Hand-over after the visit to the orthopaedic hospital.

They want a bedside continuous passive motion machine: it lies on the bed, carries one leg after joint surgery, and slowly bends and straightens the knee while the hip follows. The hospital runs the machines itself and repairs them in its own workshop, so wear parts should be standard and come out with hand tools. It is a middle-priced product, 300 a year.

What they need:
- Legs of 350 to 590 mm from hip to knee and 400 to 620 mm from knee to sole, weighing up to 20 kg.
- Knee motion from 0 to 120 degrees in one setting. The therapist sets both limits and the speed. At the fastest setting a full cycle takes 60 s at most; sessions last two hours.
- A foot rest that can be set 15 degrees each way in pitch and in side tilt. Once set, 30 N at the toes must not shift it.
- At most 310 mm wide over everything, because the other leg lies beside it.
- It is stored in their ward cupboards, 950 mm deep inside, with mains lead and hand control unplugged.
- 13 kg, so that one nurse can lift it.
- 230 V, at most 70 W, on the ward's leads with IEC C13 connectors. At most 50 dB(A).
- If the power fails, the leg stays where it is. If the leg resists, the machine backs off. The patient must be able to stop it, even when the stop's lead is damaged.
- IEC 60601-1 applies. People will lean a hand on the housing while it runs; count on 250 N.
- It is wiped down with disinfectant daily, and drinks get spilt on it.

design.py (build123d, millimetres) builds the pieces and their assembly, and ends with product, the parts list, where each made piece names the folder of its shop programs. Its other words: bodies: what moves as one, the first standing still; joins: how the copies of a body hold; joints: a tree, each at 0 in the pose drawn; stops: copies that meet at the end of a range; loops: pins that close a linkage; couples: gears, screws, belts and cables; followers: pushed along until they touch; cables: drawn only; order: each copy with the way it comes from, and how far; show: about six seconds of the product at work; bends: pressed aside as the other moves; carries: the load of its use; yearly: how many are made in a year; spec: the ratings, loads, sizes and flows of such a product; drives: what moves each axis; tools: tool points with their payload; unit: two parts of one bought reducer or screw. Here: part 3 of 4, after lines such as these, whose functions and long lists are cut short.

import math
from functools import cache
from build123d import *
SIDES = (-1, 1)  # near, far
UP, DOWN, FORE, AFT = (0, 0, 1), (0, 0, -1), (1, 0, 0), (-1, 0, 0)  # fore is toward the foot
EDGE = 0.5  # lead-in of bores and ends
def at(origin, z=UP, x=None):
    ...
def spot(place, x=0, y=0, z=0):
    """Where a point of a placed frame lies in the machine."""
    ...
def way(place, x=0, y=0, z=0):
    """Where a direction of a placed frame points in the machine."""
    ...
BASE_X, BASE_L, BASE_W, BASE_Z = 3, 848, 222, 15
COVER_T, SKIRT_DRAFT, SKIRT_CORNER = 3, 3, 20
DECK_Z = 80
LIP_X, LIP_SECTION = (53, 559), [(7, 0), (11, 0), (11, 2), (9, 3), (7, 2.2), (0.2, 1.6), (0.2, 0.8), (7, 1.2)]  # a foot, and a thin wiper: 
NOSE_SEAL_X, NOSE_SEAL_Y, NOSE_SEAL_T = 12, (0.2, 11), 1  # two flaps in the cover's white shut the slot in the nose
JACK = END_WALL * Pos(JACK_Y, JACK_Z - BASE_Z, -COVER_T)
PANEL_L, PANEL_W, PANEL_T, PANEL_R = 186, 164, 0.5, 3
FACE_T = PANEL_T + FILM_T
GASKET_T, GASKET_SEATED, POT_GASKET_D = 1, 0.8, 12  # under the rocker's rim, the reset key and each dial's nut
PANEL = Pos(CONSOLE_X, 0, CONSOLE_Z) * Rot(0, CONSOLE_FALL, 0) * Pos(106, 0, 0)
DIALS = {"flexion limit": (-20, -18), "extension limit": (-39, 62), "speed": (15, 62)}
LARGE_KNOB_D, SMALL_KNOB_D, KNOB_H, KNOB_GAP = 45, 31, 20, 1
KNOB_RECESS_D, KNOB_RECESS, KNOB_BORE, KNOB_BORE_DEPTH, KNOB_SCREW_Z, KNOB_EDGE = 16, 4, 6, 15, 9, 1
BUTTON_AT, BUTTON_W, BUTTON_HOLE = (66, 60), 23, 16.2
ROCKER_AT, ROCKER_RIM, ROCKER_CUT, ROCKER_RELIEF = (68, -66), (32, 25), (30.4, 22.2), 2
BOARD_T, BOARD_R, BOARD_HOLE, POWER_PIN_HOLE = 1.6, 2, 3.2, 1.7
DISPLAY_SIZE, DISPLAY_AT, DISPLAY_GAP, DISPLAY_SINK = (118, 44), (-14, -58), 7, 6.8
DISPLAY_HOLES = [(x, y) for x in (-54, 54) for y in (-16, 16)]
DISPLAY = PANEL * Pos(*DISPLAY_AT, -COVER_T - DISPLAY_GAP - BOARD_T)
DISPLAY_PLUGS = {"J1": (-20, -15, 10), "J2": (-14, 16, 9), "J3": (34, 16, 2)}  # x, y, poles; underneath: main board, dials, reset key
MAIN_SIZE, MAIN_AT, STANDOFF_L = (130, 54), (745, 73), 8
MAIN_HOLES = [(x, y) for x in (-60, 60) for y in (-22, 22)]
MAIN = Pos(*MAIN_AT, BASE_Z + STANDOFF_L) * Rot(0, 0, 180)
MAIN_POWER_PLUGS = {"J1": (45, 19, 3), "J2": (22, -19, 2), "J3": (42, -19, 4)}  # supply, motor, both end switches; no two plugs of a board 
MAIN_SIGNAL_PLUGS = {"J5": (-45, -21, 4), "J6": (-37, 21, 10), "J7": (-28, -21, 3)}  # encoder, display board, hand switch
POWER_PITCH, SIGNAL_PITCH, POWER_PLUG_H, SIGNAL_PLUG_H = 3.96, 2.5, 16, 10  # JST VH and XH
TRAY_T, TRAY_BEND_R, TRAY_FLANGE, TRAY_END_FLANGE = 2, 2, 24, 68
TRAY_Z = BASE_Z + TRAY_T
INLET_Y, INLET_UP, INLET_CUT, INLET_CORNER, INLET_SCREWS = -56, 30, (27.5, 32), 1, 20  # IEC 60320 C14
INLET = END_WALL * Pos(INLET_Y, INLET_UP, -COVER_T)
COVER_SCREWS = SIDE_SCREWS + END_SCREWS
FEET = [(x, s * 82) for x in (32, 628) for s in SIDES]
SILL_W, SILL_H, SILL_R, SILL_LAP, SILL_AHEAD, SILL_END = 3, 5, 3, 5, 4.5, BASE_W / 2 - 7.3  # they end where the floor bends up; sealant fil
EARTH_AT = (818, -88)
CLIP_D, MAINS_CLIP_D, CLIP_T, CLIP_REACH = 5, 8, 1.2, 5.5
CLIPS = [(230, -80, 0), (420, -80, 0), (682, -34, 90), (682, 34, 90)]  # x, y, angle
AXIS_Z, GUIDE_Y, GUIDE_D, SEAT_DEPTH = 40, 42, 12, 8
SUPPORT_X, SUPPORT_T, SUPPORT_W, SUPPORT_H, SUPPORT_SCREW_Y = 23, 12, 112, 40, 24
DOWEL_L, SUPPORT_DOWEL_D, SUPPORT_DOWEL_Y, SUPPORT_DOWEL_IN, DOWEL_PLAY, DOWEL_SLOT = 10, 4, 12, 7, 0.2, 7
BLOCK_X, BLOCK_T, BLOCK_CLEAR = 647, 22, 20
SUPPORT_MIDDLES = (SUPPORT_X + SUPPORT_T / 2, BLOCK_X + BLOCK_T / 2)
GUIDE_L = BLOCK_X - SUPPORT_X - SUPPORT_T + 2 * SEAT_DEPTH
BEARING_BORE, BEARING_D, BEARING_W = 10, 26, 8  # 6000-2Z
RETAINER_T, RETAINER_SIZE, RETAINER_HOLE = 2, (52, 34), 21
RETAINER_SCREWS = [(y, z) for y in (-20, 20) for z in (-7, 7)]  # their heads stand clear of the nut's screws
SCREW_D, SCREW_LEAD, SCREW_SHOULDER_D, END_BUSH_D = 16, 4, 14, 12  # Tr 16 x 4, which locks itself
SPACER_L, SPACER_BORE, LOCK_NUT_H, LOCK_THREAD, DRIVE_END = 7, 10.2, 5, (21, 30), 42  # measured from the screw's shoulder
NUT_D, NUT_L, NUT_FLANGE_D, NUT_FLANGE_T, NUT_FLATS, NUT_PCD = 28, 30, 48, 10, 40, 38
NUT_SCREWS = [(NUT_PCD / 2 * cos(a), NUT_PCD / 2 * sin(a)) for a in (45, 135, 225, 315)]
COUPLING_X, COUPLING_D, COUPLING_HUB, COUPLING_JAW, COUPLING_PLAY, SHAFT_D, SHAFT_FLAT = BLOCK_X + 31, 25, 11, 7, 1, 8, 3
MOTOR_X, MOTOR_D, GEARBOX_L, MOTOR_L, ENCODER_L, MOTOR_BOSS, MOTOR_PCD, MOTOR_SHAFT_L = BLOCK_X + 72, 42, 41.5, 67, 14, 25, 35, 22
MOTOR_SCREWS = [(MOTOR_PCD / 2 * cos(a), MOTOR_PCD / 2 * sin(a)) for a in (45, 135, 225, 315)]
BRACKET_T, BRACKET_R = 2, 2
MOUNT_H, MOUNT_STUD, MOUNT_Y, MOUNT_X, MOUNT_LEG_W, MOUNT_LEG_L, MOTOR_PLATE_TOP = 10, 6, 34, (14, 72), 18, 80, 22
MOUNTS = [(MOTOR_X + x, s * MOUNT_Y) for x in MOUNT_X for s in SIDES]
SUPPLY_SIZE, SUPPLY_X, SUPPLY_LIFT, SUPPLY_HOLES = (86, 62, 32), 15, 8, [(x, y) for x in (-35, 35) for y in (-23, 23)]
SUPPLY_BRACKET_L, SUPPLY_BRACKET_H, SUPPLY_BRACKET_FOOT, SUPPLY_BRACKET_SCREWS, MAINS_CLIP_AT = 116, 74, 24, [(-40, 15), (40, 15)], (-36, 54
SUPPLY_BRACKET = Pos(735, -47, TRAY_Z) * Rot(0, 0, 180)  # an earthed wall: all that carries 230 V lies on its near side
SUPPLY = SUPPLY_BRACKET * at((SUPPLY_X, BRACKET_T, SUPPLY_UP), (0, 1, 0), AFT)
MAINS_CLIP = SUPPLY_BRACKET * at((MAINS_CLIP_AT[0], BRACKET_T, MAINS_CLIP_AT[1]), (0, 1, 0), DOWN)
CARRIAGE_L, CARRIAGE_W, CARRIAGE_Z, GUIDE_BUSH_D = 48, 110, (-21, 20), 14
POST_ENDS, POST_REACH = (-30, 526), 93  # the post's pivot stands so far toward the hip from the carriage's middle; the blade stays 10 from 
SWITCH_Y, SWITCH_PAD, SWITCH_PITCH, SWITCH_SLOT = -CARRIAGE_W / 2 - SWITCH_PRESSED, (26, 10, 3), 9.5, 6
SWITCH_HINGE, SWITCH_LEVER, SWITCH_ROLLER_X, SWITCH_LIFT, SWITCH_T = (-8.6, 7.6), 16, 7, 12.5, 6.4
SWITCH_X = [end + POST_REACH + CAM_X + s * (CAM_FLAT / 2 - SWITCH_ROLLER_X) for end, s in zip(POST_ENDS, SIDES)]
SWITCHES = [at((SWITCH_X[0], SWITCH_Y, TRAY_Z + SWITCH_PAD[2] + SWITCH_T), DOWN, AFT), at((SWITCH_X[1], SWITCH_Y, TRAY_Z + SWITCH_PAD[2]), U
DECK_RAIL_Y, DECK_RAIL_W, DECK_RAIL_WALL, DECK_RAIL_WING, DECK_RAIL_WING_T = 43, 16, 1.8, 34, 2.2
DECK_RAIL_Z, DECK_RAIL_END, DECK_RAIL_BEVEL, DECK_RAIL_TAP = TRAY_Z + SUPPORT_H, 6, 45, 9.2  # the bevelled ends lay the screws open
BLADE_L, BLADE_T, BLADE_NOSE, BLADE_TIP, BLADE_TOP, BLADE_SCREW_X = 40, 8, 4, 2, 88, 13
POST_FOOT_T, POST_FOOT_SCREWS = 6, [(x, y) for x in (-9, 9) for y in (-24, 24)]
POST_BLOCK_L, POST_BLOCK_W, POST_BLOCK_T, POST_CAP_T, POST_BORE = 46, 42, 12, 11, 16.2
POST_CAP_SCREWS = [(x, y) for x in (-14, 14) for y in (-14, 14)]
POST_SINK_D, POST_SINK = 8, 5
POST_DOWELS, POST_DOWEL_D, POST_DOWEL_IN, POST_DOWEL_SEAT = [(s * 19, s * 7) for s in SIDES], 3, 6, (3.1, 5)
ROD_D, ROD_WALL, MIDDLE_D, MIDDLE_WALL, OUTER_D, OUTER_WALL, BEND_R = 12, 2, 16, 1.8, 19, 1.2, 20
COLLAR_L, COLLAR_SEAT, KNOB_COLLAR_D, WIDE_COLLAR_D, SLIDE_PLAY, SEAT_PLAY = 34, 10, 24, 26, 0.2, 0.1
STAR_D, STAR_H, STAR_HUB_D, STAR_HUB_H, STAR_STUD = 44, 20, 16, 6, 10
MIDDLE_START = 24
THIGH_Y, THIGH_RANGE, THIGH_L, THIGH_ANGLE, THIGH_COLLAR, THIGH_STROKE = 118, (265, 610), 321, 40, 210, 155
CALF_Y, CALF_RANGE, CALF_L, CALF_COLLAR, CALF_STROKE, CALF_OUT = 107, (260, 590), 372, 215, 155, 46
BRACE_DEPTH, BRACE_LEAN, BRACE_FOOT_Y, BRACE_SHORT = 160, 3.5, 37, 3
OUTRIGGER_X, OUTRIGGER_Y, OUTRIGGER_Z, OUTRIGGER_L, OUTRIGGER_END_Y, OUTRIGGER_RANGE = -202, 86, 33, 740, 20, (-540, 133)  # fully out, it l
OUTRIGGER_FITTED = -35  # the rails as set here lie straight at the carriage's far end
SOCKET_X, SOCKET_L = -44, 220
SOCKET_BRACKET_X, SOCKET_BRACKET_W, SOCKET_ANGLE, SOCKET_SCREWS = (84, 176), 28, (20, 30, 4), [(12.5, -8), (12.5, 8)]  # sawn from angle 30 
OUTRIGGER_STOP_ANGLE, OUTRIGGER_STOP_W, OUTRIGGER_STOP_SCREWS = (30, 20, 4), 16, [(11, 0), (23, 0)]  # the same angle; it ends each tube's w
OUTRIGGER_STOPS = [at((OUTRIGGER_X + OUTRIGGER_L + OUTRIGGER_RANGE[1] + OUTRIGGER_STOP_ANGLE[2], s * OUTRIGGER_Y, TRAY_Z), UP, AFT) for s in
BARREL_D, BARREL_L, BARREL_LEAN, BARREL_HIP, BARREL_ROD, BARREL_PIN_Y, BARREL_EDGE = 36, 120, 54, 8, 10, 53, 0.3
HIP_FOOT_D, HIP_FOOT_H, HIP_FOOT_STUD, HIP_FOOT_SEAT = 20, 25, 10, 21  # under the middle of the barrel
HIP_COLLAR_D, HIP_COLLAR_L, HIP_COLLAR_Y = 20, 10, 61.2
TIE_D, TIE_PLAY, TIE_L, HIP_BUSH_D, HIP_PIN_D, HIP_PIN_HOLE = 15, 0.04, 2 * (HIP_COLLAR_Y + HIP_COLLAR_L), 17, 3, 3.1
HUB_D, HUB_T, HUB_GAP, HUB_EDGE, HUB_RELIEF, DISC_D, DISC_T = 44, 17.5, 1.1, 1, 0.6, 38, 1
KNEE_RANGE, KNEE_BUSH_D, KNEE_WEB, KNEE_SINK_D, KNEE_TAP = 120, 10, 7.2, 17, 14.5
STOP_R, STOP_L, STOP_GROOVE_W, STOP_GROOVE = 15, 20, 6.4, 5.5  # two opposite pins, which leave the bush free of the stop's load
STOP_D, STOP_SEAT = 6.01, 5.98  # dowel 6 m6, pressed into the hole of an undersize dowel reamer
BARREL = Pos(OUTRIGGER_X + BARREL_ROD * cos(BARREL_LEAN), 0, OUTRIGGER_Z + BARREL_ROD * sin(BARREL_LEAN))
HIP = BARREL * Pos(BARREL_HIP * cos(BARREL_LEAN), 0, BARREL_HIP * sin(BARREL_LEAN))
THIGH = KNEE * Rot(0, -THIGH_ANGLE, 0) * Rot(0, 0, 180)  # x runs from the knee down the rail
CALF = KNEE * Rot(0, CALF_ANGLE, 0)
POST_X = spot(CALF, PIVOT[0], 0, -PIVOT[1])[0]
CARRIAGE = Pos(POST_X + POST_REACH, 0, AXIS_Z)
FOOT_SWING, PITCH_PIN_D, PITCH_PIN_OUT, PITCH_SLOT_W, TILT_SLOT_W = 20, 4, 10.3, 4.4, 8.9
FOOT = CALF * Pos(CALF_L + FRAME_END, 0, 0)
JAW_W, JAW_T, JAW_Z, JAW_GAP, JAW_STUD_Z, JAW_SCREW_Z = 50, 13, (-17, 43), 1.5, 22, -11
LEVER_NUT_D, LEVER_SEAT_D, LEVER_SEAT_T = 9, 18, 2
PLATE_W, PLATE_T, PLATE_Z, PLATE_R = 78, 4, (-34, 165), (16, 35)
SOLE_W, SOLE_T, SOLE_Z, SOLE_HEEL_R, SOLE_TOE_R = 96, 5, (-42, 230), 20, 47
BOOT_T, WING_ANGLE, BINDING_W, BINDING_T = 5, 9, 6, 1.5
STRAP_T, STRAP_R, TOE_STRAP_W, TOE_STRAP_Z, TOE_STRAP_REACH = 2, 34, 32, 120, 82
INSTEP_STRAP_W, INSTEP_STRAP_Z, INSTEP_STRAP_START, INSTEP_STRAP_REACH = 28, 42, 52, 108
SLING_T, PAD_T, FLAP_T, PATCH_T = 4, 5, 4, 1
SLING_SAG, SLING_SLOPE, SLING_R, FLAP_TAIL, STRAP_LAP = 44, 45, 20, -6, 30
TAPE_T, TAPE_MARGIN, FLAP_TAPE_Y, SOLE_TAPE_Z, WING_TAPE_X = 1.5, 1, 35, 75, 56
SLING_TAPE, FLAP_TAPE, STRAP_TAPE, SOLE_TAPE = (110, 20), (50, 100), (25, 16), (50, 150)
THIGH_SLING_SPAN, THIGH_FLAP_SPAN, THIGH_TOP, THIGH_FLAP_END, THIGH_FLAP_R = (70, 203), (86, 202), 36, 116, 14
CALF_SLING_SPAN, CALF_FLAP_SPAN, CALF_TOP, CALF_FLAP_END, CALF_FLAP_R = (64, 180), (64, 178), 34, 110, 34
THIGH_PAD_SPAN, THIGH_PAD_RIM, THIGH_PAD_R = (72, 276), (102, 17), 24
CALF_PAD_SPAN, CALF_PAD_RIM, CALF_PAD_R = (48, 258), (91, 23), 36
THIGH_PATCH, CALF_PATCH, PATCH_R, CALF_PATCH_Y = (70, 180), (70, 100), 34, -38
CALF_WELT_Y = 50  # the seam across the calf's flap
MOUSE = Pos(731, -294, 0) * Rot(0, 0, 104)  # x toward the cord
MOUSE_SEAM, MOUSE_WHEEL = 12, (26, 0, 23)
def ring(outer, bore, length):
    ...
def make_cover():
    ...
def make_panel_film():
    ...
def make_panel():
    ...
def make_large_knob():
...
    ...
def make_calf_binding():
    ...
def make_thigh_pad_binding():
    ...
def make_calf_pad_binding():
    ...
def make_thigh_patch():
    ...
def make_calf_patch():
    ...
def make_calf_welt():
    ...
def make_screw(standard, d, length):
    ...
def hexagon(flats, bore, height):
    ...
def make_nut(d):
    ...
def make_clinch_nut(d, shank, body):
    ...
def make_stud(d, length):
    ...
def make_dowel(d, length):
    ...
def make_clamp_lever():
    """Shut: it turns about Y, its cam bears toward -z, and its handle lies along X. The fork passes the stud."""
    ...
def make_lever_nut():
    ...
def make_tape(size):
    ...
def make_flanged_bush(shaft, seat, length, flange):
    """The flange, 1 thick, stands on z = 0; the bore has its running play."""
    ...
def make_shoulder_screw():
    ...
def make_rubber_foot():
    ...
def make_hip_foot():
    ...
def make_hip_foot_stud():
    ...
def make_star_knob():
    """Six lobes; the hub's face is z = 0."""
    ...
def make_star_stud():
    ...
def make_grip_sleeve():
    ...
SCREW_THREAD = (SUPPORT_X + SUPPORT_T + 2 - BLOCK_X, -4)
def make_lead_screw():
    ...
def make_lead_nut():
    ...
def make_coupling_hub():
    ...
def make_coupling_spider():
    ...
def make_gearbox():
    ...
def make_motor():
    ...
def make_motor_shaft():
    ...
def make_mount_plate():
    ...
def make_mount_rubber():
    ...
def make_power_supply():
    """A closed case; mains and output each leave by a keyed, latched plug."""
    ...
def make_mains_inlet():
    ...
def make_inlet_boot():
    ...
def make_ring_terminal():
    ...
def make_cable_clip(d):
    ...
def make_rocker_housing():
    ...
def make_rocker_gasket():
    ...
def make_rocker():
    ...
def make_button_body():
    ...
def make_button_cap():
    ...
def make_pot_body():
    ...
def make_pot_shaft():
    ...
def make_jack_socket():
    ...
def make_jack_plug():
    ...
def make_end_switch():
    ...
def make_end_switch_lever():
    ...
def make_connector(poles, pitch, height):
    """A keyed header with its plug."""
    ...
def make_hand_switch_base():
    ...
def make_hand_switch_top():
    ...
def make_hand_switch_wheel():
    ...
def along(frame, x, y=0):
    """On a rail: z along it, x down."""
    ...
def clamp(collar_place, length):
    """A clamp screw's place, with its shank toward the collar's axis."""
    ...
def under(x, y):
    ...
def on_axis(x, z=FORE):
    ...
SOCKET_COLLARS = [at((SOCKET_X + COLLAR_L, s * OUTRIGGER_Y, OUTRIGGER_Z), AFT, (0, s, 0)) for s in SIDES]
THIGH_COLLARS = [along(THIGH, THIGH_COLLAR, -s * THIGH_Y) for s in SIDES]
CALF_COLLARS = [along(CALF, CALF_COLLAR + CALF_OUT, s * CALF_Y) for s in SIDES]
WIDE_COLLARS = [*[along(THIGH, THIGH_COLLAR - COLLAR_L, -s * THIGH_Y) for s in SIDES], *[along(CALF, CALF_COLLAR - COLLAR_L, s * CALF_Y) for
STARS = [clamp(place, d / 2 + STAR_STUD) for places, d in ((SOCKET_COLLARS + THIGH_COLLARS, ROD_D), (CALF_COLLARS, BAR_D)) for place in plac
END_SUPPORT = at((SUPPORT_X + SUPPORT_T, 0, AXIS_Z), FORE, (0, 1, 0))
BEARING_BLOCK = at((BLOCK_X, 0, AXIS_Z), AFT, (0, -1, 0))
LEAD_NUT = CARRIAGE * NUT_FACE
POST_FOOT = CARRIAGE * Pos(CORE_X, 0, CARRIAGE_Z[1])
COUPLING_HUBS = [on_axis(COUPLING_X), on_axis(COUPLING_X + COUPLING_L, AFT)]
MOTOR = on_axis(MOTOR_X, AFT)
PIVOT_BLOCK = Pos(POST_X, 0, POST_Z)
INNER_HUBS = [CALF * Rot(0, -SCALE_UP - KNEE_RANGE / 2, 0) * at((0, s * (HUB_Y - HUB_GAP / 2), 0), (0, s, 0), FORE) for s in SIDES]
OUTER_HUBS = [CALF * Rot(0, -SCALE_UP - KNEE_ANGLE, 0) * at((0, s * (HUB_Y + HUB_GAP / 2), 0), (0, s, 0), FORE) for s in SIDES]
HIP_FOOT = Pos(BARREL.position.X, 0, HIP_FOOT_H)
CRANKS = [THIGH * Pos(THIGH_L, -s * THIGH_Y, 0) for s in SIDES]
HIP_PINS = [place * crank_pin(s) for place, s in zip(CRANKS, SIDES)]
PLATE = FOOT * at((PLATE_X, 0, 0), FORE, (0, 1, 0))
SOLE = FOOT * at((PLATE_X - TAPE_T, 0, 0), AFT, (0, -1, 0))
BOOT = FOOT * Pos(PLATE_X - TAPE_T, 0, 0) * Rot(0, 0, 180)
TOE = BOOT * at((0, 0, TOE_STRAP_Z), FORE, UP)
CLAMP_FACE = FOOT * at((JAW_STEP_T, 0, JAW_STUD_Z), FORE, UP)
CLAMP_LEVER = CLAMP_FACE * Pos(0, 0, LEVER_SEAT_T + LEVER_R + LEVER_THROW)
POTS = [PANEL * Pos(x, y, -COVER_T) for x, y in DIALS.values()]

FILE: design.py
KNOBS = [PANEL * Pos(x, y, FACE_T + KNOB_GAP) for x, y in DIALS.values()]
ROCKER, BUTTON = PANEL * Pos(*ROCKER_AT, GASKET_SEATED), PANEL * Pos(*BUTTON_AT, FACE_T + GASKET_SEATED)
DISPLAY_SCREWS = [PANEL * Pos(DISPLAY_AT[0] + x, DISPLAY_AT[1] + y, 0) for x, y in DISPLAY_HOLES]
SWITCH_SCREWS = [(x + s * SWITCH_PITCH / 2, SWITCH_Y) for x in SWITCH_X for s in SIDES]
BRACKET_SCREWS = [
    *[under(x + u, s * OUTRIGGER_Y + v) for s in SIDES for x in SOCKET_BRACKET_X for u, v in SOCKET_SCREWS],
    *[under(*spot(SUPPLY_BRACKET, x, y)[:2]) for x, y in SUPPLY_BRACKET_SCREWS],
    *[under(*spot(place, u, v)[:2]) for place in OUTRIGGER_STOPS for u, v in OUTRIGGER_STOP_SCREWS],
]
DECK_RAIL_SCREWS = [Pos(x, s * DECK_RAIL_Y, DECK_RAIL_Z + DECK_RAIL_WALL) for s in SIDES for x in SUPPORT_MIDDLES]
CLIP_PLACES = [Pos(x, y, TRAY_Z) * Rot(0, 0, angle) for x, y, angle in CLIPS]
EARTH = Pos(*EARTH_AT, TRAY_Z)
EARTH_TERMINALS = [EARTH * Rot(0, 0, 165), EARTH * Pos(0, 0, 4.5) * Rot(0, 0, 195)]  # the inlet's wire lies on a bare seat, under a nut of its own
EARTH_WASHER = EARTH * Pos(0, 0, 0.8)
EARTH_NUTS = [EARTH_WASHER * Pos(0, 0, 0.5), EARTH_TERMINALS[1] * Pos(0, 0, 0.8)]
PLUGS = {
    **{"main " + j: (MAIN * Pos(x, y, BOARD_T), poles, POWER_PITCH, POWER_PLUG_H) for j, (x, y, poles) in MAIN_POWER_PLUGS.items()},
    **{"main " + j: (MAIN * Pos(x, y, BOARD_T), poles, SIGNAL_PITCH, SIGNAL_PLUG_H) for j, (x, y, poles) in MAIN_SIGNAL_PLUGS.items()},
    **{"display " + j: (DISPLAY * at((x, y, 0), DOWN, AFT), poles, SIGNAL_PITCH, SIGNAL_PLUG_H) for j, (x, y, poles) in DISPLAY_PLUGS.items()},
}


def on_wings(thickness):
    return [BOOT * Pos(SOLE_T, s * SOLE_W / 2, 0) * Rot(0, 0, -s * WING_ANGLE) * Pos(0, s * (BOOT_T + thickness / 2), 0) * Rot(90, 0, 0) for s in SIDES]


def sling_tapes(frame, sling, span):
    return [frame * Pos(sum(span) / 2, s * (sling[0][0] + TAPE_MARGIN + SLING_TAPE[1] / 2), (SLING_T + TAPE_T) / 2 - SLING_SAG) for s in SIDES]


def flap_tape(frame, flap, span):
    return frame * Pos(sum(span) / 2, math.copysign(FLAP_TAPE_Y, flap[-1][0]), flap[-1][1] - (FLAP_T + TAPE_T) / 2)


STRAP_TAPES = [*[p * Pos(WING_TAPE_X, INSTEP_STRAP_Z + INSTEP_STRAP_W / 2) * Rot(0, 0, 90) for p in on_wings(TAPE_T)], TOE * Pos(TOE_STRAP_W / 2, 0, TOE_STRAP_REACH - (STRAP_T + TAPE_T) / 2)]
CLINCH_NUTS = [
    *[p * at((0, 0, -COVER_T - TRAY_T), DOWN) for p in COVER_SCREWS],
    *[under(x, y) for x, y, _ in CLIPS],
    *[SUPPLY_BRACKET * Pos(x, y, BRACKET_T) for x, y in SUPPLY_BRACKET_SCREWS],
    MAINS_CLIP * at((0, 0, -BRACKET_T), DOWN),
]


def copies(piece, places):
    return [place * piece for place in places]


def connectors(poles, pitch):
    return [place * make_connector(*size) for place, *size in PLUGS.values() if size[:2] == [poles, pitch]]


if __name__ == "__main__":
    assembly = Compound(children=[
        Pos() * make_chassis(),  # Chassis-1
        Pos() * make_cover(),  # Cover-1
        *copies(make_slot_lip(), [at((sum(LIP_X) / 2, 0, DECK_Z), UP, (s, 0, 0)) for s in SIDES]),  # Slot lip
        *copies(make_nose_seal(), [Pos(0, s * sum(NOSE_SEAL_Y) / 2, 0) * Rot(0, 0, -90) for s in SIDES]),  # Nose seal
        *copies(make_floor_sill(), [at((BLOCK_X, 0, TRAY_Z + SILL_H / 2), (0, 0, s), FORE) for s in SIDES]),  # Floor sill
        *copies(make_clinch_nut(4, 5.4, 7.9), CLINCH_NUTS),  # Clinch nut M4
        *copies(make_screw("ISO7045", 4, 8), COVER_SCREWS),  # Cover screw
        *copies(make_clinch_nut(5, 6.4, 8.7), [Pos(x, y, TRAY_Z) for x, y in FEET]),  # Clinch nut M5
        *copies(make_rubber_foot(), [Pos(x, y, BASE_Z) for x, y in FEET]),  # Rubber foot
        *copies(ring(12.6, 5.3, 1), [Pos(x, y, BASE_Z - 4.2) for x, y in FEET]),  # Foot washer
        *copies(make_screw("ISO7045", 5, 10), [under(x, y) * Pos(0, 0, 4.2) for x, y in FEET]),  # Foot screw
        *copies(make_socket_tube(), [at((SOCKET_X + COLLAR_L - COLLAR_SEAT, s * OUTRIGGER_Y, OUTRIGGER_Z), FORE) for s in SIDES]),  # Socket tube
        *copies(make_socket_bracket(), [Pos(x, s * OUTRIGGER_Y, TRAY_Z) for s in SIDES for x in SOCKET_BRACKET_X]),  # Socket bracket
        *copies(make_outrigger_stop(), OUTRIGGER_STOPS),  # Outrigger stop
        *copies(make_screw("ISO7380", 4, 6), BRACKET_SCREWS),  # Bracket screw
        *copies(make_knob_collar(), SOCKET_COLLARS + THIGH_COLLARS),  # Knob collar
        *copies(make_calf_collar(), CALF_COLLARS),  # Calf collar
        *copies(make_star_knob(), STARS),  # Star knob
        *copies(make_star_stud(), STARS),  # Star knob stud
        END_SUPPORT * make_end_support(),  # End support-1
        END_SUPPORT * make_flanged_bush(BEARING_BORE, END_BUSH_D, 10, 18),  # End bush-1
        BEARING_BLOCK * make_bearing_block(),  # Bearing block-1
        *copies(make_dowel(SUPPORT_DOWEL_D, DOWEL_L), [p * support_dowel(t) * Pos(0, 0, SUPPORT_DOWEL_IN - DOWEL_L) for p, t in ((END_SUPPORT, SUPPORT_T), (BEARING_BLOCK, BLOCK_T))]),  # Support dowel
        *copies(make_screw("ISO7380", 5, 12), [under(x, s * SUPPORT_SCREW_Y) for x in SUPPORT_MIDDLES for s in SIDES]),  # Support screw
        *copies(ring(BEARING_D, 15.7, BEARING_W), [on_axis(BLOCK_X + k * BEARING_W) for k in (0, 1)]),  # Bearing outer ring
        *copies(ring(15.1, BEARING_BORE, BEARING_W), [on_axis(BLOCK_X + k * BEARING_W) for k in (0, 1)]),  # Bearing inner ring
        BEARING_BLOCK * make_bearing_retainer(),  # Bearing retainer-1
        *copies(make_screw("ISO7380", 4, 8), [*[BEARING_BLOCK * Pos(y, z, RETAINER_T) for y, z in RETAINER_SCREWS], *[MOTOR * Pos(y, z, BRACKET_T) for y, z in MOTOR_SCREWS], *[p * Pos(0, 0, 2 * CLIP_T) for p in (*CLIP_PLACES, MAINS_CLIP)], *DECK_RAIL_SCREWS]),  # Screw M4x8
        *copies(make_deck_rail(), [at((sum(SUPPORT_MIDDLES) / 2, s * DECK_RAIL_Y, DECK_RAIL_Z), UP, (s, 0, 0)) for s in SIDES]),  # Deck rail
        *copies(make_guide_rod(), [on_axis(BLOCK_X + SEAT_DEPTH - GUIDE_L / 2) * Pos(0, -s * GUIDE_Y, 0) for s in SIDES]),  # Guide rod
        *copies(make_screw("ISO7380", 5, 16), [END_SUPPORT * at((s * GUIDE_Y, 0, -SUPPORT_T), DOWN) for s in SIDES]),  # Short rod screw
        *copies(make_screw("ISO7380", 5, 25), [BEARING_BLOCK * at((s * GUIDE_Y, 0, -BLOCK_T), DOWN) for s in SIDES]),  # Long rod screw
        on_axis(BLOCK_X) * make_lead_screw(),  # Lead screw-1
        on_axis(BLOCK_X + 2 * BEARING_W) * make_bearing_spacer(),  # Bearing spacer-1
        on_axis(BLOCK_X + 2 * BEARING_W + SPACER_L) * make_nut(10),  # Lock nut-1
        *copies(make_coupling_hub(), COUPLING_HUBS),  # Coupling hub
        on_axis(COUPLING_X + COUPLING_HUB + COUPLING_PLAY / 2) * make_coupling_spider(),  # Coupling spider-1
        *copies(make_screw("ISO4026", 4, 10), [*[p * at((SHAFT_FLAT + 10, 0, COUPLING_HUB / 2), FORE) for p in COUPLING_HUBS], *[p * at((0, 11.5, KNOB_SCREW_Z), (0, 1, 0)) for p in KNOBS]]),  # Set screw M4
        MOTOR * make_gearbox(),  # Gearbox-1
        MOTOR * make_motor(),  # Motor-1
        MOTOR * make_motor_shaft(),  # Motor shaft-1
        Pos(MOTOR_X - BRACKET_T, 0, TRAY_Z + MOUNT_H) * make_motor_bracket(),  # Motor bracket-1
        *copies(make_mount_rubber(), [Pos(x, y, TRAY_Z) for x, y in MOUNTS]),  # Mount rubber
        *copies(make_mount_plate(), [*[Pos(x, y, TRAY_Z) for x, y in MOUNTS], *[at((x, y, TRAY_Z + MOUNT_H), DOWN) for x, y in MOUNTS]]),  # Mount plate
        *copies(make_nut(4), [*[under(x, y) for x, y in MOUNTS], *[Pos(x, y, TRAY_Z + MOUNT_H + BRACKET_T) for x, y in MOUNTS], *EARTH_NUTS]),  # Nut M4
        CARRIAGE * make_carriage(),  # Carriage-1
        *copies(make_flanged_bush(GUIDE_D, GUIDE_BUSH_D, 12, 20), [CARRIAGE * at((e * CARRIAGE_L / 2, s * GUIDE_Y, 0), (e, 0, 0)) for e in SIDES for s in SIDES]),  # Guide bush
        LEAD_NUT * make_lead_nut(),  # Lead nut-1
        *copies(make_screw("ISO4762", 5, 20), [LEAD_NUT * Pos(y, z, NUT_FLANGE_T) for y, z in NUT_SCREWS]),  # Nut screw
        CARRIAGE * Pos(-POST_REACH, 0, CARRIAGE_Z[1]) * make_post(),  # Post-1
        POST_FOOT * make_post_foot(),  # Post foot-1
        *copies(make_screw("ISO7380", 5, 16), [POST_FOOT * Pos(x, y, POST_FOOT_T) for x, y in POST_FOOT_SCREWS]),  # Post screw
        PIVOT_BLOCK * make_post_block(),  # Post block-1
        *copies(make_screw("ISO4762", 4, 10), [PIVOT_BLOCK * Pos(s * BLADE_SCREW_X, 0, -POST_SINK) for s in SIDES]),  # Blade screw
        *copies(make_dowel(POST_DOWEL_D, DOWEL_L), [PIVOT_BLOCK * Pos(x, y, -POST_DOWEL_IN) for x, y in POST_DOWELS]),  # Post dowel
        *copies(make_post_bush(), [PIVOT_BLOCK * Rot(-s * 90, 0, 0) for s in SIDES]),  # Post bush
        PIVOT_BLOCK * Rot(180, 0, 0) * make_post_cap(),  # Post cap-1
        *copies(make_screw("ISO7045", 4, 20), [PIVOT_BLOCK * Pos(x, y, POST_CAP_T) for x, y in POST_CAP_SCREWS]),  # Cap screw
        *copies(make_switch_pad(), [Pos(x, SWITCH_Y, TRAY_Z) for x in SWITCH_X]),  # Switch pad
        *copies(make_end_switch(), SWITCHES),  # End switch
        *copies(make_end_switch_lever(), SWITCHES),  # End switch lever
        *copies(make_screw("ISO7045", 2, 14), [Pos(x, y, TRAY_Z + SWITCH_PAD[2] + SWITCH_T) for x, y in SWITCH_SCREWS]),  # Switch screw
        *copies(make_nut(2), [under(x, y) for x, y in SWITCH_SCREWS]),  # Nut M2
        *copies(make_cable_clip(CLIP_D), CLIP_PLACES),  # Cable clip
        MAINS_CLIP * make_cable_clip(MAINS_CLIP_D),  # Mains clip-1
        SUPPLY_BRACKET * make_supply_bracket(),  # Supply bracket-1
        SUPPLY * make_power_supply(),  # Power supply-1
        *copies(make_screw("ISO7045", 3, 4), [SUPPLY * at((x, y, -BRACKET_T), DOWN) for x, y in SUPPLY_HOLES]),  # Supply screw
        *copies(make_screw("ISO7045", 3, 5), [MAIN * Pos(x, y, BOARD_T) for x, y in MAIN_HOLES]),  # Board screw
        *copies(ring(4.2, 3, STANDOFF_L), [MAIN * Pos(x, y, -STANDOFF_L) for x, y in MAIN_HOLES]),  # Standoff
        MAIN * make_main_board(),  # Main board-1
        DISPLAY * make_display_board(),  # Display board-1
        *connectors(2, POWER_PITCH),  # Power connector
        *connectors(3, POWER_PITCH),  # Power connector 3 pole
        *connectors(4, POWER_PITCH),  # Power connector 4 pole
        *connectors(2, SIGNAL_PITCH),  # Connector 2 pole
        *connectors(3, SIGNAL_PITCH),  # Connector 3 pole
        *connectors(4, SIGNAL_PITCH),  # Connector 4 pole
        *connectors(9, SIGNAL_PITCH),  # Connector 9 pole
        *connectors(10, SIGNAL_PITCH),  # Connector 10 pole
        INLET * make_mains_inlet(),  # Mains inlet-1
        INLET * make_inlet_boot(),  # Inlet boot-1
        *copies(make_screw("ISO10642", 3, 12), [INLET * Pos(s * INLET_SCREWS, 0, 3) for s in SIDES]),  # Inlet screw
        *copies(make_screw("ISO10642", 3, 16), DISPLAY_SCREWS),  # Display screw
        *copies(hexagon(5.5, 3, DISPLAY_GAP), [DISPLAY * Pos(x, y, BOARD_T) for x, y in DISPLAY_HOLES]),  # Display spacer
        *copies(make_nut(3), [*[DISPLAY * at((x, y, 0), DOWN) for x, y in DISPLAY_HOLES], *[INLET * at((s * INLET_SCREWS, 0, -TRAY_T), DOWN) for s in SIDES]]),  # Nut M3
        Pos(*EARTH_AT, BASE_Z) * make_stud(4, 12),  # Earth stud-1
        *copies(make_ring_terminal(), EARTH_TERMINALS),  # Earth terminal
        EARTH_WASHER * ring(8, 4.3, 0.5),  # Lock washer-1
        PANEL * make_panel(),  # Panel-1
        PANEL * Pos(0, 0, PANEL_T) * make_panel_film(),  # Panel film-1
        *copies(make_pot_body(), [p * Rot(0, 0, 180) for p in POTS]),  # Potentiometer
        *copies(make_pot_shaft(), POTS),  # Potentiometer shaft
        *copies(ring(POT_GASKET_D, 8, GASKET_T), [p * Pos(0, 0, COVER_T + FACE_T) for p in POTS]),  # Potentiometer gasket
        *copies(hexagon(11, 8, 2), [p * Pos(0, 0, COVER_T + FACE_T + GASKET_SEATED) for p in POTS]),  # Potentiometer nut
        KNOBS[0] * make_large_knob(),  # Large knob-1
        *copies(make_small_knob(), KNOBS[1:]),  # Small knob
        ROCKER * make_rocker_housing(),  # Mains switch-1
        ROCKER * Pos(0, 0, -GASKET_SEATED) * make_rocker_gasket(),  # Mains switch gasket-1
        ROCKER * Pos(0, 0, 1.1) * Rot(0, -8, 0) * make_rocker(),  # Mains switch rocker-1
        BUTTON * make_button_body(),  # Reset button-1
        BUTTON * make_button_cap(),  # Reset button cap-1
        BUTTON * Pos(0, 0, -GASKET_SEATED) * ring(BUTTON_W - 1, 16, GASKET_T),  # Reset button gasket-1
        BUTTON * at((0, 0, -GASKET_SEATED - FACE_T - COVER_T), DOWN) * hexagon(19, 16, 4),  # Reset button nut-1
        JACK * make_jack_socket(),  # Jack socket-1
        JACK * Pos(0, 0, COVER_T) * hexagon(8, 6, 1.8),  # Jack socket nut-1
        JACK * Pos(0, 0, 6) * make_jack_plug(),  # Jack plug-1
        MOUSE * make_hand_switch_base(),  # Hand switch base-1
        MOUSE * make_hand_switch_top(),  # Hand switch top-1
        MOUSE * at(MOUSE_WHEEL, (0, 1, 0)) * make_hand_switch_wheel(),  # Hand switch wheel-1
        *copies(make_outrigger_tube(), [at((OUTRIGGER_X, s * OUTRIGGER_Y, OUTRIGGER_Z), (0, 0, -s), FORE) for s in SIDES]),  # Outrigger tube
        BARREL * Rot(90, 0, 0) * make_hip_barrel(),  # Hip barrel-1
        BARREL * Rot(90, 0, 0) * make_grip_sleeve(),  # Hip sleeve-1
        *copies(ring(4, 2.4, 30), [at((BARREL.position.X - 15, s * BARREL_PIN_Y, OUTRIGGER_Z), FORE) for s in SIDES]),  # Barrel pin
        HIP_FOOT * make_hip_foot(),  # Hip foot-1
        HIP_FOOT * make_hip_foot_stud(),  # Hip foot stud-1
        *copies(make_flanged_bush(TIE_D, HIP_BUSH_D, 12, 23), [HIP * at((0, s * BARREL_L / 2, 0), (0, s, 0)) for s in SIDES]),  # Hip bush
        CRANKS[0] * make_right_thigh_crank(),  # Right thigh crank-1
        CRANKS[1] * make_left_thigh_crank(),  # Left thigh crank-1
        HIP * at((0, 0, 0), (0, 1, 0), way(HIP_PINS[0], z=1)) * make_hip_tie(),  # Hip tie-1
        *copies(make_hip_collar(), [p * at((0, 0, 0), FORE, UP) for p in HIP_PINS]),  # Hip collar
        *copies(ring(HIP_PIN_D, 1.8, HIP_COLLAR_D), [p * Pos(0, 0, -HIP_COLLAR_D / 2) for p in HIP_PINS]),  # Cross pin
        FOOT * at((PITCH_PIN_OUT, 0, 0), AFT) * ring(PITCH_PIN_D, 2.4, 16),  # Pitch pin-1
        *copies(make_thigh_middle_tube(), [along(THIGH, MIDDLE_START, -s * THIGH_Y) for s in SIDES]),  # Thigh middle tube
        *copies(make_thigh_outer_tube(), [THIGH * at((0, -s * THIGH_Y, 0), (0, s, 0), FORE) for s in SIDES]),  # Thigh outer tube
        *copies(make_wide_collar(), WIDE_COLLARS),  # Wide collar
        *copies(make_screw("ISO4026", 5, 5), [clamp(p, MIDDLE_D / 2 + 5) for p in WIDE_COLLARS[:2]]),  # Set screw M5
        *copies(make_screw("ISO7380", 5, 6), [clamp(p, MIDDLE_D / 2 + 6) for p in WIDE_COLLARS[2:]]),  # Collar screw
        *copies(make_outer_hub(), OUTER_HUBS),  # Outer hub
        *copies(make_flanged_bush(8, KNEE_BUSH_D, 7.5, 15), [p * Rot(180, 0, 0) for p in OUTER_HUBS]),  # Knee bush
        *copies(make_dowel(STOP_D, STOP_L), [p * Pos(s * STOP_R, 0, EDGE - HUB_GAP - STOP_GROOVE) for s in SIDES for p in OUTER_HUBS]),  # Stop pin
        *copies(make_hub_disc(), [p * Pos(0, 0, HUB_T - DISC_T) for p in OUTER_HUBS]),  # Hub disc
        *copies(make_inner_hub(), INNER_HUBS),  # Inner hub
        *copies(make_shoulder_screw(), INNER_HUBS),  # Knee screw
        *copies(ring(16, 8.4, 1.6), [p * Pos(0, 0, 10 - 1.6) for p in INNER_HUBS]),  # Knee washer
        *copies(make_calf_outer_tube(), [CALF * at((0, s * CALF_Y, 0), (0, s, 0), FORE) for s in SIDES]),  # Calf outer tube
        *copies(make_calf_middle_tube(), [along(CALF, MIDDLE_START + CALF_OUT, s * CALF_Y) for s in SIDES]),  # Calf middle tube
        CALF * Pos(CALF_L, 0, 0) * make_foot_frame(),  # Foot frame-1
        CALF * Pos(CALF_L, 0, 0) * Rot(0, 90 - BRACE_LEAN, 0) * make_brace(),  # Brace-1
        *copies(make_brace_gusset(), [CALF * Pos(CALF_L, 0, 0) * gusset_place(s, FORE) for s in SIDES]),  # Brace gusset
        *copies(make_front_gusset(), [CALF * Pos(CALF_L, 0, 0) * gusset_place(s, AFT) for s in SIDES]),  # Front gusset
        FOOT * at((0, 0, 0), FORE, UP) * make_front_jaw(),  # Front jaw-1
        FOOT * at((0, 0, 0), AFT, UP) * make_rear_jaw(),  # Rear jaw-1
        FOOT * at((-JAW_T, 0, JAW_SCREW_Z), AFT) * make_screw("ISO4762", 5, 20),  # Jaw screw-1
        PLATE * Pos(0, JAW_STUD_Z, PLATE_T) * make_friction_disc(),  # Friction disc-1
        PLATE * make_foot_plate(),  # Foot plate-1
        PLATE * Pos(0, JAW_STUD_Z, 0) * make_stud(6, 40),  # Foot stud-1
        CLAMP_FACE * ring(LEVER_SEAT_D, 6.2, LEVER_SEAT_T),  # Lever seat-1

        CLAMP_LEVER * make_lever_nut(),  # Lever nut-1
        CLAMP_LEVER * make_clamp_lever(),  # Clamp lever-1
        SOLE * Pos(0, SOLE_TAPE_Z, -TAPE_T / 2) * make_tape(SOLE_TAPE),  # Sole tape-1
        SOLE * make_boot_sole(),  # Boot sole-1
        SOLE * Pos(0, 0, SOLE_T) * make_sole_binding(),  # Sole binding-1
        BOOT * make_boot(),  # Boot-1
        *copies(make_wing_binding(), on_wings(BINDING_T)),  # Wing binding
        *copies(make_wing_patch(), on_wings(PATCH_T)),  # Wing patch
        TOE * make_toe_strap(),  # Toe strap-1
        BOOT * at((0, 0, INSTEP_STRAP_Z), FORE, UP) * make_instep_strap(),  # Instep strap-1
        *copies(make_tape(STRAP_TAPE), STRAP_TAPES),  # Strap tape
        THIGH * make_thigh_sling(),  # Thigh sling-1
        THIGH * make_thigh_pad(),  # Thigh pad-1
        *copies(make_thigh_pad_binding(), [THIGH * Pos(sum(THIGH_PAD_SPAN) / 2, 0, 0) * Rot(0, 0, a) for a in (0, 180)]),  # Thigh pad binding
        THIGH * make_thigh_strap(),  # Thigh strap-1
        THIGH * make_thigh_flap(),  # Thigh flap-1
        THIGH * make_thigh_binding(),  # Thigh binding-1
        THIGH * Pos(sum(THIGH_FLAP_SPAN) / 2, 0, THIGH_TOP + FLAP_T / 2) * make_thigh_patch(),  # Thigh patch-1
        CALF * make_calf_sling(),  # Calf sling-1
        CALF * make_calf_pad(),  # Calf pad-1
        *copies(make_calf_pad_binding(), [CALF * Pos(sum(CALF_PAD_SPAN) / 2, 0, 0) * Rot(0, 0, a) for a in (0, 180)]),  # Calf pad binding
        CALF * make_calf_strap(),  # Calf strap-1
        CALF * make_calf_flap(),  # Calf flap-1
        CALF * make_calf_binding(),  # Calf binding-1
        CALF * Pos(sum(CALF_FLAP_SPAN) / 2, CALF_PATCH_Y, CALF_TOP + FLAP_T / 2) * make_calf_patch(),  # Calf patch-1
        CALF * Pos(sum(CALF_FLAP_SPAN) / 2, CALF_WELT_Y, CALF_TOP + FLAP_T / 2) * make_calf_welt(),  # Calf welt-1
        *copies(make_tape(SLING_TAPE), sling_tapes(THIGH, THIGH_SLING, THIGH_SLING_SPAN) + sling_tapes(CALF, CALF_SLING, CALF_SLING_SPAN)),  # Sling tape
        *copies(make_tape(FLAP_TAPE), [flap_tape(THIGH, THIGH_FLAP, THIGH_FLAP_SPAN), flap_tape(CALF, CALF_FLAP, CALF_FLAP_SPAN)]),  # Flap tape
    ])


def named(name, *numbers):
    """Copies of a piece by their numbers, or from 1 to the only number given."""
    return [f"{name}-{k}" for k in (range(1, numbers[0] + 1) if len(numbers) == 1 else numbers)]


def one(*names):
    return [name + "-1" for name in names]


def thread(male, d, pitch, start, end):
    return {"male": male, "d": d, "pitch": pitch, "from": list(start), "to": list(end)}


def made(material, finish, *names):
    return {name: {"folder": name.lower().replace(" ", "_"), "material": material, "finish": finish} for name in names}


def unit(name, material, finish, grams, *threads):
    return {"bought": name, "material": material, "finish": finish, "grams": grams, **({"threads": list(threads)} if threads else {})}


def standard(name, finish="zinc steel"):
    return {"bought": name, "finish": finish}


GEAR_MOTOR = "planetary gear motor 42 mm, 24 V, 400 rpm idle, 1 N m at 320 rpm and 2.5 A, clockwise with plus on red, brushes suppressed by chokes and capacitors, with encoder"
LEAD_SCREW = "trapezoidal lead screw Tr 16 x 4 with bronze flange nut, self-locking, ends machined"
COUPLING = "jaw coupling 25 x 30, bores 8, with rubber spider, 5 N m"
MOUNT = "rubber buffer mount 10 x 10 M4, two studs 6 mm"
STAR = "star knob 44, six lobes, M6x10 stud"
CAM_LEVER = "cam lever 63 with M6 barrel nut and seat, 2500 N, self-locking"
POT = "rotary potentiometer 24 mm, 10k linear, D shaft 19, M8, shaft and panel sealed IP65"
MAINS_SWITCH = "mains rocker switch 32 x 25, green lamp, 2-pole, 230 V 16 A, front sealed IP65"
RESET = "square push button 23 x 23, hole 16, momentary, 24 V 1 A, front sealed IP65"
END_SWITCH = "roller-lever microswitch 20 x 10, 5 A, solder tags"
SOCKET = "panel jack socket 3.5 mm, mono, 5 V"
HAND_SWITCH = "hand switch in a mouse shell, normally closed, 5 V 0.5 A, with 6.8 ohm in series, on a cord of 2.5 m"
RUBBER_FOOT = "screw-on rubber foot 30 x 15 with steel washer, M5"
STUD_FOOT = "rubber foot with stud 20 x 25, M6 x 10, 16 kg"

PIECES = {
    **made("aluminium 5052-H32", "light grey paint", "Chassis"),
    **made("steel DC01", "zinc steel", "Motor bracket", "Bearing retainer"),
    **made("mild steel S235", "zinc steel", "Outrigger stop"),
    **made("aluminium 6063-T6", "aluminium", "Deck rail"),
    **made("ABS", "#f4f5f7 plastic", "Cover"),
    **made("PET", "#3560a8 plastic", "Panel"),
    **made("PET", "clear", "Panel film"),
    **made("PET", "#2a74c8 plastic", "Hub disc"),
    **made("rubber EPDM", "black rubber", "Slot lip", "Floor sill"),
    **made("rubber EPDM", "#f4f5f7 rubber", "Nose seal"),
    **made("structural steel S355", "zinc steel", "Post", "Post foot"),
    **made("aluminium 6061-T6", "gold", "Large knob", "Small knob"),
    **made("aluminium 6061-T6", "aluminium", "End support", "Bearing block", "Carriage", "Post block", "Post cap", "Hip barrel", "Front jaw", "Rear jaw"),
    **made("aluminium 5052-H32", "aluminium", "Foot plate", "Supply bracket"),
    **made("hardened shaft steel", "ground steel", "Guide rod"),
    **made("free-cutting steel 11SMnPb30", "zinc steel", "Bearing spacer", "Hip tie"),
    **made("free-cutting steel 11SMnPb30", "chrome", "Hip collar"),
    **made("mild steel S235", "chrome", "Socket tube", "Socket bracket", "Knob collar", "Calf collar", "Wide collar", "Inner hub", "Outer hub"),
    **made("structural steel S355", "chrome", "Outrigger tube", "Right thigh crank", "Left thigh crank", "Thigh middle tube", "Thigh outer tube", "Calf middle tube", "Calf outer tube", "Foot frame", "Brace", "Brace gusset", "Front gusset"),
    **made("acetal (POM)", "white plastic", "Switch pad", "Post bush"),
    **made("phenolic laminate", "brown plastic", "Friction disc"),
    **made("FR4", "green", "Main board", "Display board"),
    **made("fabric", "#17171a fabric", "Thigh sling", "Calf sling", "Thigh strap", "Calf strap", "Calf pad", "Boot"),
    **made("fabric", "#26262b fabric", "Thigh pad", "Thigh flap", "Calf flap", "Boot sole", "Thigh patch", "Calf patch", "Calf welt", "Wing patch", "Toe strap", "Instep strap"),
    **made("leather", "#3c3c42 plastic", "Thigh binding", "Calf binding", "Thigh pad binding", "Calf pad binding", "Sole binding", "Wing binding"),
    "Cover screw": standard("ISO7045 M4x8"),
    "Foot screw": standard("ISO7045 M5x10"),
    "Bracket screw": standard("ISO7380 M4x6"),
    "Support screw": standard("ISO7380 M5x12"),
    "Screw M4x8": standard("ISO7380 M4x8"),
    "Short rod screw": standard("ISO7380 M5x16"),
    "Long rod screw": standard("ISO7380 M5x25"),
    "Nut screw": standard("ISO4762 M5x20"),
    "Post screw": standard("ISO7380 M5x16"),
    "Blade screw": standard("ISO4762 M4x10"),
    "Cap screw": standard("ISO7045 M4x20"),
    "Switch screw": standard("ISO7045 M2x14"),
    "Supply screw": standard("ISO7045 M3x4"),  # enters the 2 mm that the supply allows
    "Board screw": standard("ISO7045 M3x5"),
    "Inlet screw": standard("ISO10642 M3x12"),
    "Display screw": standard("ISO10642 M3x16"),
    "Jaw screw": standard("ISO4762 M5x20"),
    "Set screw M4": standard("ISO4026 M4x10"),
    "Set screw M5": standard("ISO4026 M5x5"),
    "Collar screw": standard("ISO7380 M5x6"),
    "Support dowel": standard("ISO2338 4x10", "steel"),
    "Post dowel": standard("ISO2338 3x10", "steel"),
    "Nut M2": standard("ISO4032 M2"),
    "Nut M3": standard("ISO4032 M3"),
    "Nut M4": standard("ISO4032 M4"),
    "Lock nut": standard("ISO4035 M10x1"),  # set with thread locker, as are the jaw screw and the screws of post, drive and motor
    "Clamp lever": unit(CAM_LEVER, "aluminium, die-cast", "black paint", 17),
    "Lever nut": unit(CAM_LEVER, "stainless steel 303", "stainless steel", 6, thread(False, 6, 1, (0, 0, -LEVER_NUT_D / 2), (0, 0, LEVER_NUT_D / 2))),
    "Lever seat": unit(CAM_LEVER, "stainless steel 303", "stainless steel", 3.5),
    "Clinch nut M4": standard("CLINCH M4"),
    "Clinch nut M5": standard("CLINCH M5"),
    "Standoff": standard("STANDOFF M3x8"),
    "Earth stud": standard("STUD M4x12"),
    "Foot stud": standard("STUD M6x40"),
    "Bearing outer ring": standard("BEARING 6000", "steel"),
    "Bearing inner ring": standard("BEARING 6000", "steel"),
    "Barrel pin": unit("spring pin 4 x 30, ISO 8752", "spring steel", "blackened steel", 1.8),
    "Stop pin": unit("hardened dowel pin 6 m6 x 20, steel, ISO 8734", "hardened steel, 60 HRC", "ground steel", 4.4),
    "Pitch pin": unit("spring pin 4 x 16, ISO 8752", "spring steel", "blackened steel", 1),
    "Lock washer": unit("toothed lock washer M4, DIN 6798", "spring steel", "zinc steel", 0.15),
    "Cross pin": unit("spring pin 3 x 20, ISO 8752", "spring steel", "blackened steel", 0.7),
    "Knee screw": unit("shoulder screw 8 x 10, M6, ISO 7379, 12.9, with locking patch", "alloy steel 12.9", "blackened steel", 11.1, thread(True, 6, 1, (0, 0, -2.6), (0, 0, -11))),
    "Knee washer": unit("ptfe washer M8, 8.4 x 16 x 1.6", "ptfe", "white plastic", 0.5),
    "Knee bush": unit("flanged composite bush 8 x 10 x 7.5, flange 15", "mild steel strip with sintered bronze and PTFE lining", "tin-plated steel", 2.33),
    "End bush": unit("flanged plain bush 10 x 12 x 10, flange 18, plastic", "filled pa6 with solid lubricant", "dark grey plastic", 0.7),
    "Hip bush": unit("flanged plain bush 15 x 17 x 12, flange 23, plastic", "filled pa6 with solid lubricant", "dark grey plastic", 1.15),
    "Guide bush": unit("flanged composite bush 12 x 14 x 12, flange 20", "mild steel strip with sintered bronze and PTFE lining", "tin-plated steel", 4.8),
    "Rubber foot": unit(RUBBER_FOOT, "rubber", "black rubber", 9.9),
    "Foot washer": unit(RUBBER_FOOT, "zinc steel", "zinc steel", 0.8),
    "Hip foot": unit(STUD_FOOT, "rubber", "black rubber", 7.5),
    "Hip foot stud": unit(STUD_FOOT, "zinc steel", "zinc steel", 4.9, thread(True, 6, 1, (0, 0, 0), (0, 0, HIP_FOOT_STUD))),
    "Hip sleeve": unit("ribbed foam grip 35 x 43 x 94", "foam", "#1c1c1e rubber", 9),
    **{name + " tape": unit(f"hook-and-loop tape {min(size)} x {max(size)}, {kind}", "nylon fabric", "#17171a fabric", round(size[0] * size[1] * 0.0006, 1))
       for name, size, kind in (("Sling", SLING_TAPE, "sew-on"), ("Flap", FLAP_TAPE, "sew-on"), ("Strap", STRAP_TAPE, "sew-on"), ("Sole", SOLE_TAPE, "hook side self-adhesive"))},
    "Star knob": unit(STAR, "pa6, glass-filled", "black plastic", 18),
    "Star knob stud": unit(STAR, "zinc steel", "zinc steel", 8, thread(True, 6, 1, (0, 0, 0), (0, 0, -STAR_STUD))),
    "Lead screw": unit(LEAD_SCREW, "steel C45", "bright steel", 785, thread(True, SCREW_D, SCREW_LEAD, (0, 0, SCREW_THREAD[0]), (0, 0, SCREW_THREAD[1])), thread(True, 10, 1, (0, 0, LOCK_THREAD[0]), (0, 0, LOCK_THREAD[1]))),
    "Lead nut": unit(LEAD_SCREW, "bronze", "bronze", 230, thread(False, SCREW_D, SCREW_LEAD, (0, 0, -NUT_L), (0, 0, NUT_FLANGE_T))),
    "Coupling hub": unit(COUPLING, "aluminium", "aluminium", 15, thread(False, 4, 0.7, (SHAFT_D / 2, 0, COUPLING_HUB / 2), (COUPLING_D / 2, 0, COUPLING_HUB / 2))),
    "Coupling spider": unit(COUPLING, "rubber", "red rubber", 2.5),
    "Gearbox": unit(GEAR_MOTOR, "steel and zinc", "steel", 290, *[thread(False, 4, 0.7, (x, y, 0), (x, y, -8)) for x, y in MOTOR_SCREWS]),
    "Motor": unit(GEAR_MOTOR, "zinc steel", "grey zinc steel", 355),
    "Motor shaft": unit(GEAR_MOTOR, "steel C45", "steel", 12),
    "Mount rubber": unit(MOUNT, "rubber, 55 shore a", "black rubber", 0.7),
    "Mount plate": unit(MOUNT, "zinc steel", "zinc steel", 1.5, thread(True, 4, 0.7, (0, 0, 0), (0, 0, -MOUNT_STUD))),
    "Power supply": unit("enclosed medical power supply 230 V to 24 V 65 W, 2.7 A, IEC 60601-1, 2 MOPP, type BF leakage, 86 x 62 x 32", "aluminium", "aluminium", 190, *[thread(False, 3, 0.5, (x, y, 0), (x, y, 3)) for x, y in SUPPLY_HOLES]),
    "Mains inlet": unit("IEC appliance inlet C14, 10 A, with two fuses, screwed, 4.8 mm tabs", "pa6", "black plastic", 20),
    "Inlet boot": unit("insulating boot for a fused IEC inlet, 250 V", "rubber", "black rubber", 8),
    "Earth terminal": unit("insulated ring terminal M4, 0.75 mm2", "copper, tinned", "tin", 0.8),
    "Display spacer": unit("hexagon spacer M3 x 7, tapped through", "brass", "brass", 1.1, thread(False, 3, 0.5, (0, 0, 0), (0, 0, DISPLAY_GAP))),  # keeps its screw in the cover when the board is changed
    "Cable clip": unit("nylon P-clip 5", "pa6", "white plastic", 0.6),
    "Mains clip": unit("nylon P-clip 8", "pa6", "white plastic", 0.75),
    "Mains switch": unit(MAINS_SWITCH, "pa66", "#dfe3e0 plastic", 12),
    "Mains switch rocker": unit(MAINS_SWITCH, "pc", "#109a68 plastic", 4),
    "Mains switch gasket": unit(MAINS_SWITCH, "silicone", "white rubber", 0.2),
    "Reset button": unit(RESET, "pa66", "#e8c85a plastic", 6, thread(True, 16, 1, (0, 0, -1), (0, 0, -12))),
    "Reset button cap": unit(RESET, "pc", "#f2c530 plastic", 1.5),
    "Reset button gasket": unit(RESET, "silicone", "white rubber", 0.2),
    "Reset button nut": unit(RESET, "pa66", "black plastic", 0.7, thread(False, 16, 1, (0, 0, 0), (0, 0, 4))),
    "Potentiometer": unit(POT, "zinc steel", "zinc steel", 20, thread(True, 8, 0.75, (0, 0, 1), (0, 0, 8))),
    "Potentiometer shaft": unit(POT, "aluminium", "aluminium", 1.6),
    "Potentiometer gasket": unit(POT, "silicone", "black rubber", 0.1),
    "Potentiometer nut": unit(POT, "nickel brass", "nickel", 1, thread(False, 8, 0.75, (0, 0, 0), (0, 0, 2))),
    "End switch": unit(END_SWITCH, "pbt", "black plastic", 1.6),
    "End switch lever": unit(END_SWITCH, "stainless steel 301", "stainless steel", 0.25),
    "Jack socket": unit(SOCKET, "pa6, glass-filled", "black plastic", 1.3, thread(True, 6, 0.5, (0, 0, 0), (0, 0, 6))),
    "Jack socket nut": unit(SOCKET, "brass, nickel-plated", "nickel", 0.4, thread(False, 6, 0.5, (0, 0, 0), (0, 0, 1.8))),
    "Jack plug": unit("jack plug 3.5 mm, mono, moulded on its cord", "pvc", "green plastic", 3),
    "Hand switch base": unit(HAND_SWITCH, "abs", "#e4e5ea plastic", 35),
    "Hand switch top": unit(HAND_SWITCH, "abs", "#f8f8fa plastic", 25),
    "Hand switch wheel": unit(HAND_SWITCH, "abs", "grey plastic", 3),
    "Power connector": unit("JST VH header and plug, 2 poles, 10 A", "pa66", "white plastic", 1.5),
    **{f"Power connector {n} pole": unit(f"JST VH header and plug, {n} poles, 10 A", "pa66", "white plastic", 0.75 * n) for n in (3, 4)},
    **{f"Connector {n} pole": unit(f"JST XH header and plug, {n} poles, 3 A", "pa66", "white plastic", 0.2 * n) for n in (2, 3, 4, 9, 10)},
}


def both(*names):
    return [copy for name in names for copy in named(name, 2)]


def middle_parts(tube, its_collar, k):
    return [tube, its_collar, f"Star knob-{k}", f"Star knob stud-{k}"]


BOOT_CLOTH = one("Boot sole", "Sole binding", "Sole tape", "Boot", "Toe strap", "Instep strap") + both("Wing binding", "Wing patch") + named("Strap tape", 3)
CLOTH = {limb: one(*[f"{limb} {part}" for part in ("sling", "pad", "strap", "flap", "binding", "patch")]) + both(f"{limb} pad binding") + [f"Flap tape-{k}", *named("Sling tape", 2 * k - 1, 2 * k)]
         for k, limb in enumerate(("Thigh", "Calf"), 1)}
MAIN_CONNECTORS = one("Power connector", "Power connector 3 pole", "Power connector 4 pole", "Connector 3 pole", "Connector 4 pole", "Connector 10 pole")
DISPLAY_CONNECTORS = [*one("Connector 2 pole", "Connector 9 pole"), "Connector 10 pole-2"]
DIAL_KNOBS = ["Large knob-1", *both("Small knob")]
LEVERS = ("flexion end switch", "extension end switch")

BODIES = {
    "base": one("Chassis", "Cover"),
    "screw": one("Lead screw", "Bearing spacer", "Lock nut", "Coupling spider", "Motor shaft") + both("Bearing inner ring", "Coupling hub", "Set screw M4"),
    "carriage": one("Carriage", "Lead nut", "Post", "Post foot", "Post block", "Post cap") + both("Blade screw", "Post dowel", "Post bush") + [c for n in ("Guide bush", "Nut screw", "Post screw", "Cap screw") for c in named(n, 4)],
    "outrigger": one("Hip barrel", "Hip sleeve", "Hip foot", "Hip foot stud") + both("Outrigger tube", "Barrel pin", "Hip bush"),
    "thigh cranks": one("Right thigh crank", "Left thigh crank", "Hip tie") + both("Hip collar", "Cross pin"),
    "right thigh middle": middle_parts("Thigh middle tube-1", "Knob collar-3", 3),
    "left thigh middle": middle_parts("Thigh middle tube-2", "Knob collar-4", 4),
    "thigh": both("Thigh outer tube", "Wide collar", "Set screw M5", "Outer hub", "Knee bush", "Hub disc") + named("Stop pin", 4) + CLOTH["Thigh"],
    "calf": both("Calf outer tube", "Inner hub", "Knee screw", "Knee washer", "Collar screw") + named("Wide collar", 3, 4) + CLOTH["Calf"] + one("Calf welt"),
    "right calf middle": middle_parts("Calf middle tube-1", "Calf collar-1", 5),
    "left calf middle": middle_parts("Calf middle tube-2", "Calf collar-2", 6),
    "foot frame": one("Foot frame", "Brace", "Pitch pin") + both("Brace gusset", "Front gusset"),
    "foot clamp": one("Front jaw", "Rear jaw", "Jaw screw", "Friction disc"),
    "foot plate": one("Foot plate", "Foot stud", "Lever seat", "Lever nut") + BOOT_CLOTH,
    "foot lever": one("Clamp lever"),
    **{dial: [DIAL_KNOBS[k], f"Potentiometer shaft-{k + 1}", f"Set screw M4-{k + 3}"] for k, dial in enumerate(DIALS)},
    **{lever: [f"End switch lever-{k + 1}"] for k, lever in enumerate(LEVERS)},
    "rocker": one("Mains switch rocker"),
    "reset key": one("Reset button cap"),
}


def joined(how, firsts, seconds):
    """Joins in pairs; a single second copy takes all the first ones."""
    return [[a, b, how] for a, b in zip(firsts, seconds * len(firsts))]


JOINS = [
    *joined("press", named("Clinch nut M4", 12) + named("Clinch nut M5", 4) + named("Standoff", 4) + one("Earth stud"), one("Chassis")),
    *joined("press", named("Clinch nut M4", 13, 14, 15), one("Supply bracket")),
    *joined("press", one("Inlet boot"), one("Mains inlet")),
    *joined("press", both("Support dowel"), one("End support", "Bearing block")),
    *joined("press", both("Post dowel"), one("Post block")),
    *joined("weld", named("Socket bracket", 1, 3, 2, 4), both("Socket tube")),
    *joined("weld", named("Knob collar", 4) + both("Calf collar"), both("Socket tube", "Thigh middle tube", "Calf middle tube")),
    *joined("weld", named("Wide collar", 4) + both("Outer hub", "Inner hub"), both("Thigh outer tube", "Calf outer tube")),
    *joined("weld", one("Post foot"), one("Post")),
    *joined("weld", one("Brace") + both("Brace gusset", "Front gusset"), one("Foot frame")),
    *joined("weld", both("Brace gusset", "Front gusset"), one("Brace")),
    *joined("press", one("End bush", "Foot stud"), one("End support", "Foot plate")),
    *joined("press", both("Bearing inner ring"), one("Lead screw")),
    *joined("press", named("Guide bush", 4), one("Carriage")),
    *joined("press", both("Hip bush", "Barrel pin") + one("Hip sleeve"), one("Hip barrel")),
    *joined("press", both("Cross pin") + one("Pitch pin"), both("Hip collar") + one("Foot frame")),
    *joined("press", both("Knee bush") + named("Stop pin", 4), both("Outer hub")),
    *joined("glue", both("Hub disc"), both("Outer hub")),
    *joined("glue", both("Slot lip", "Nose seal") + one("Panel"), one("Cover")),
    *joined("glue", one("Panel film"), one("Panel")),
    *joined("glue", both("Floor sill"), one("Chassis")),
    *joined("glue", one("Friction disc"), one("Front jaw")),
    *joined("glue", one("Sole tape"), one("Foot plate")),
    *joined("snap", one("Mains switch"), one("Cover")),
    *joined("snap", one("Jack plug"), one("Jack socket")),
    *joined("solder", MAIN_CONNECTORS, one("Main board")),
    *joined("solder", DISPLAY_CONNECTORS, one("Display board")),
    *joined("sew", one("Boot", "Sole binding", "Sole tape"), one("Boot sole")),
    *joined("sew", both("Wing patch", "Wing binding", "Strap tape"), one("Boot")),
    *joined("sew", one("Toe strap", "Calf welt"), one("Wing binding", "Calf flap")),
    *joined("sew", named("Strap tape", 3), one("Instep strap", "Instep strap", "Toe strap")),
    *[join for sling, pad, strap, flap, binding, oval, near_edge, far_edge, tape, *laps in CLOTH.values() for join in (
        *joined("sew", [pad, strap, flap, *laps], [sling]), *joined("sew", [binding, oval, tape], [flap]), *joined("sew", [near_edge, far_edge, tape], [pad, pad, strap]))],
]


def joint(name, kind, on, moves, place, axis, span=None, **words):
    return {"name": name, "type": kind, "on": on, "moves": moves, "at": spot(place), "axis": list(axis), **({"range": [round(v, 2) for v in span]} if span else {}), **words}


THIGH_RODS = (THIGH_RANGE[0] - THIGH_L, THIGH_RANGE[1] - THIGH_STROKE - THIGH_L)
CALF_RODS = (CALF_RANGE[0] + CALF_OUT - CALF_L, CALF_RANGE[1] - CALF_STROKE + CALF_OUT - CALF_L)
CALF_TUBES = (-CALF_OUT, CALF_STROKE - CALF_OUT)
HIP_RANGE, ROCKER_SWING, LEVER_SWING = (10, 120), 16, 10.5
STROKE = [end - POST_X for end in POST_ENDS]
CLAMPED = dict.fromkeys(("outrigger", "thigh length", "thigh extension", "calf extension", "calf length"), 0)  # set to the patient before the drive runs
FITTED = CLAMPED | {"outrigger": OUTRIGGER_FITTED}


def telescope(name, on, moves, place, axis, span, clamp_pair, first=None):
    """Set by hand while the other clamps stay tight."""
    return joint(name, "slide", on, moves, place, axis, span, holds_by=clamp_pair, comes_out=True, after={other: 0 for other in CLAMPED if other != name} | (first or {}))
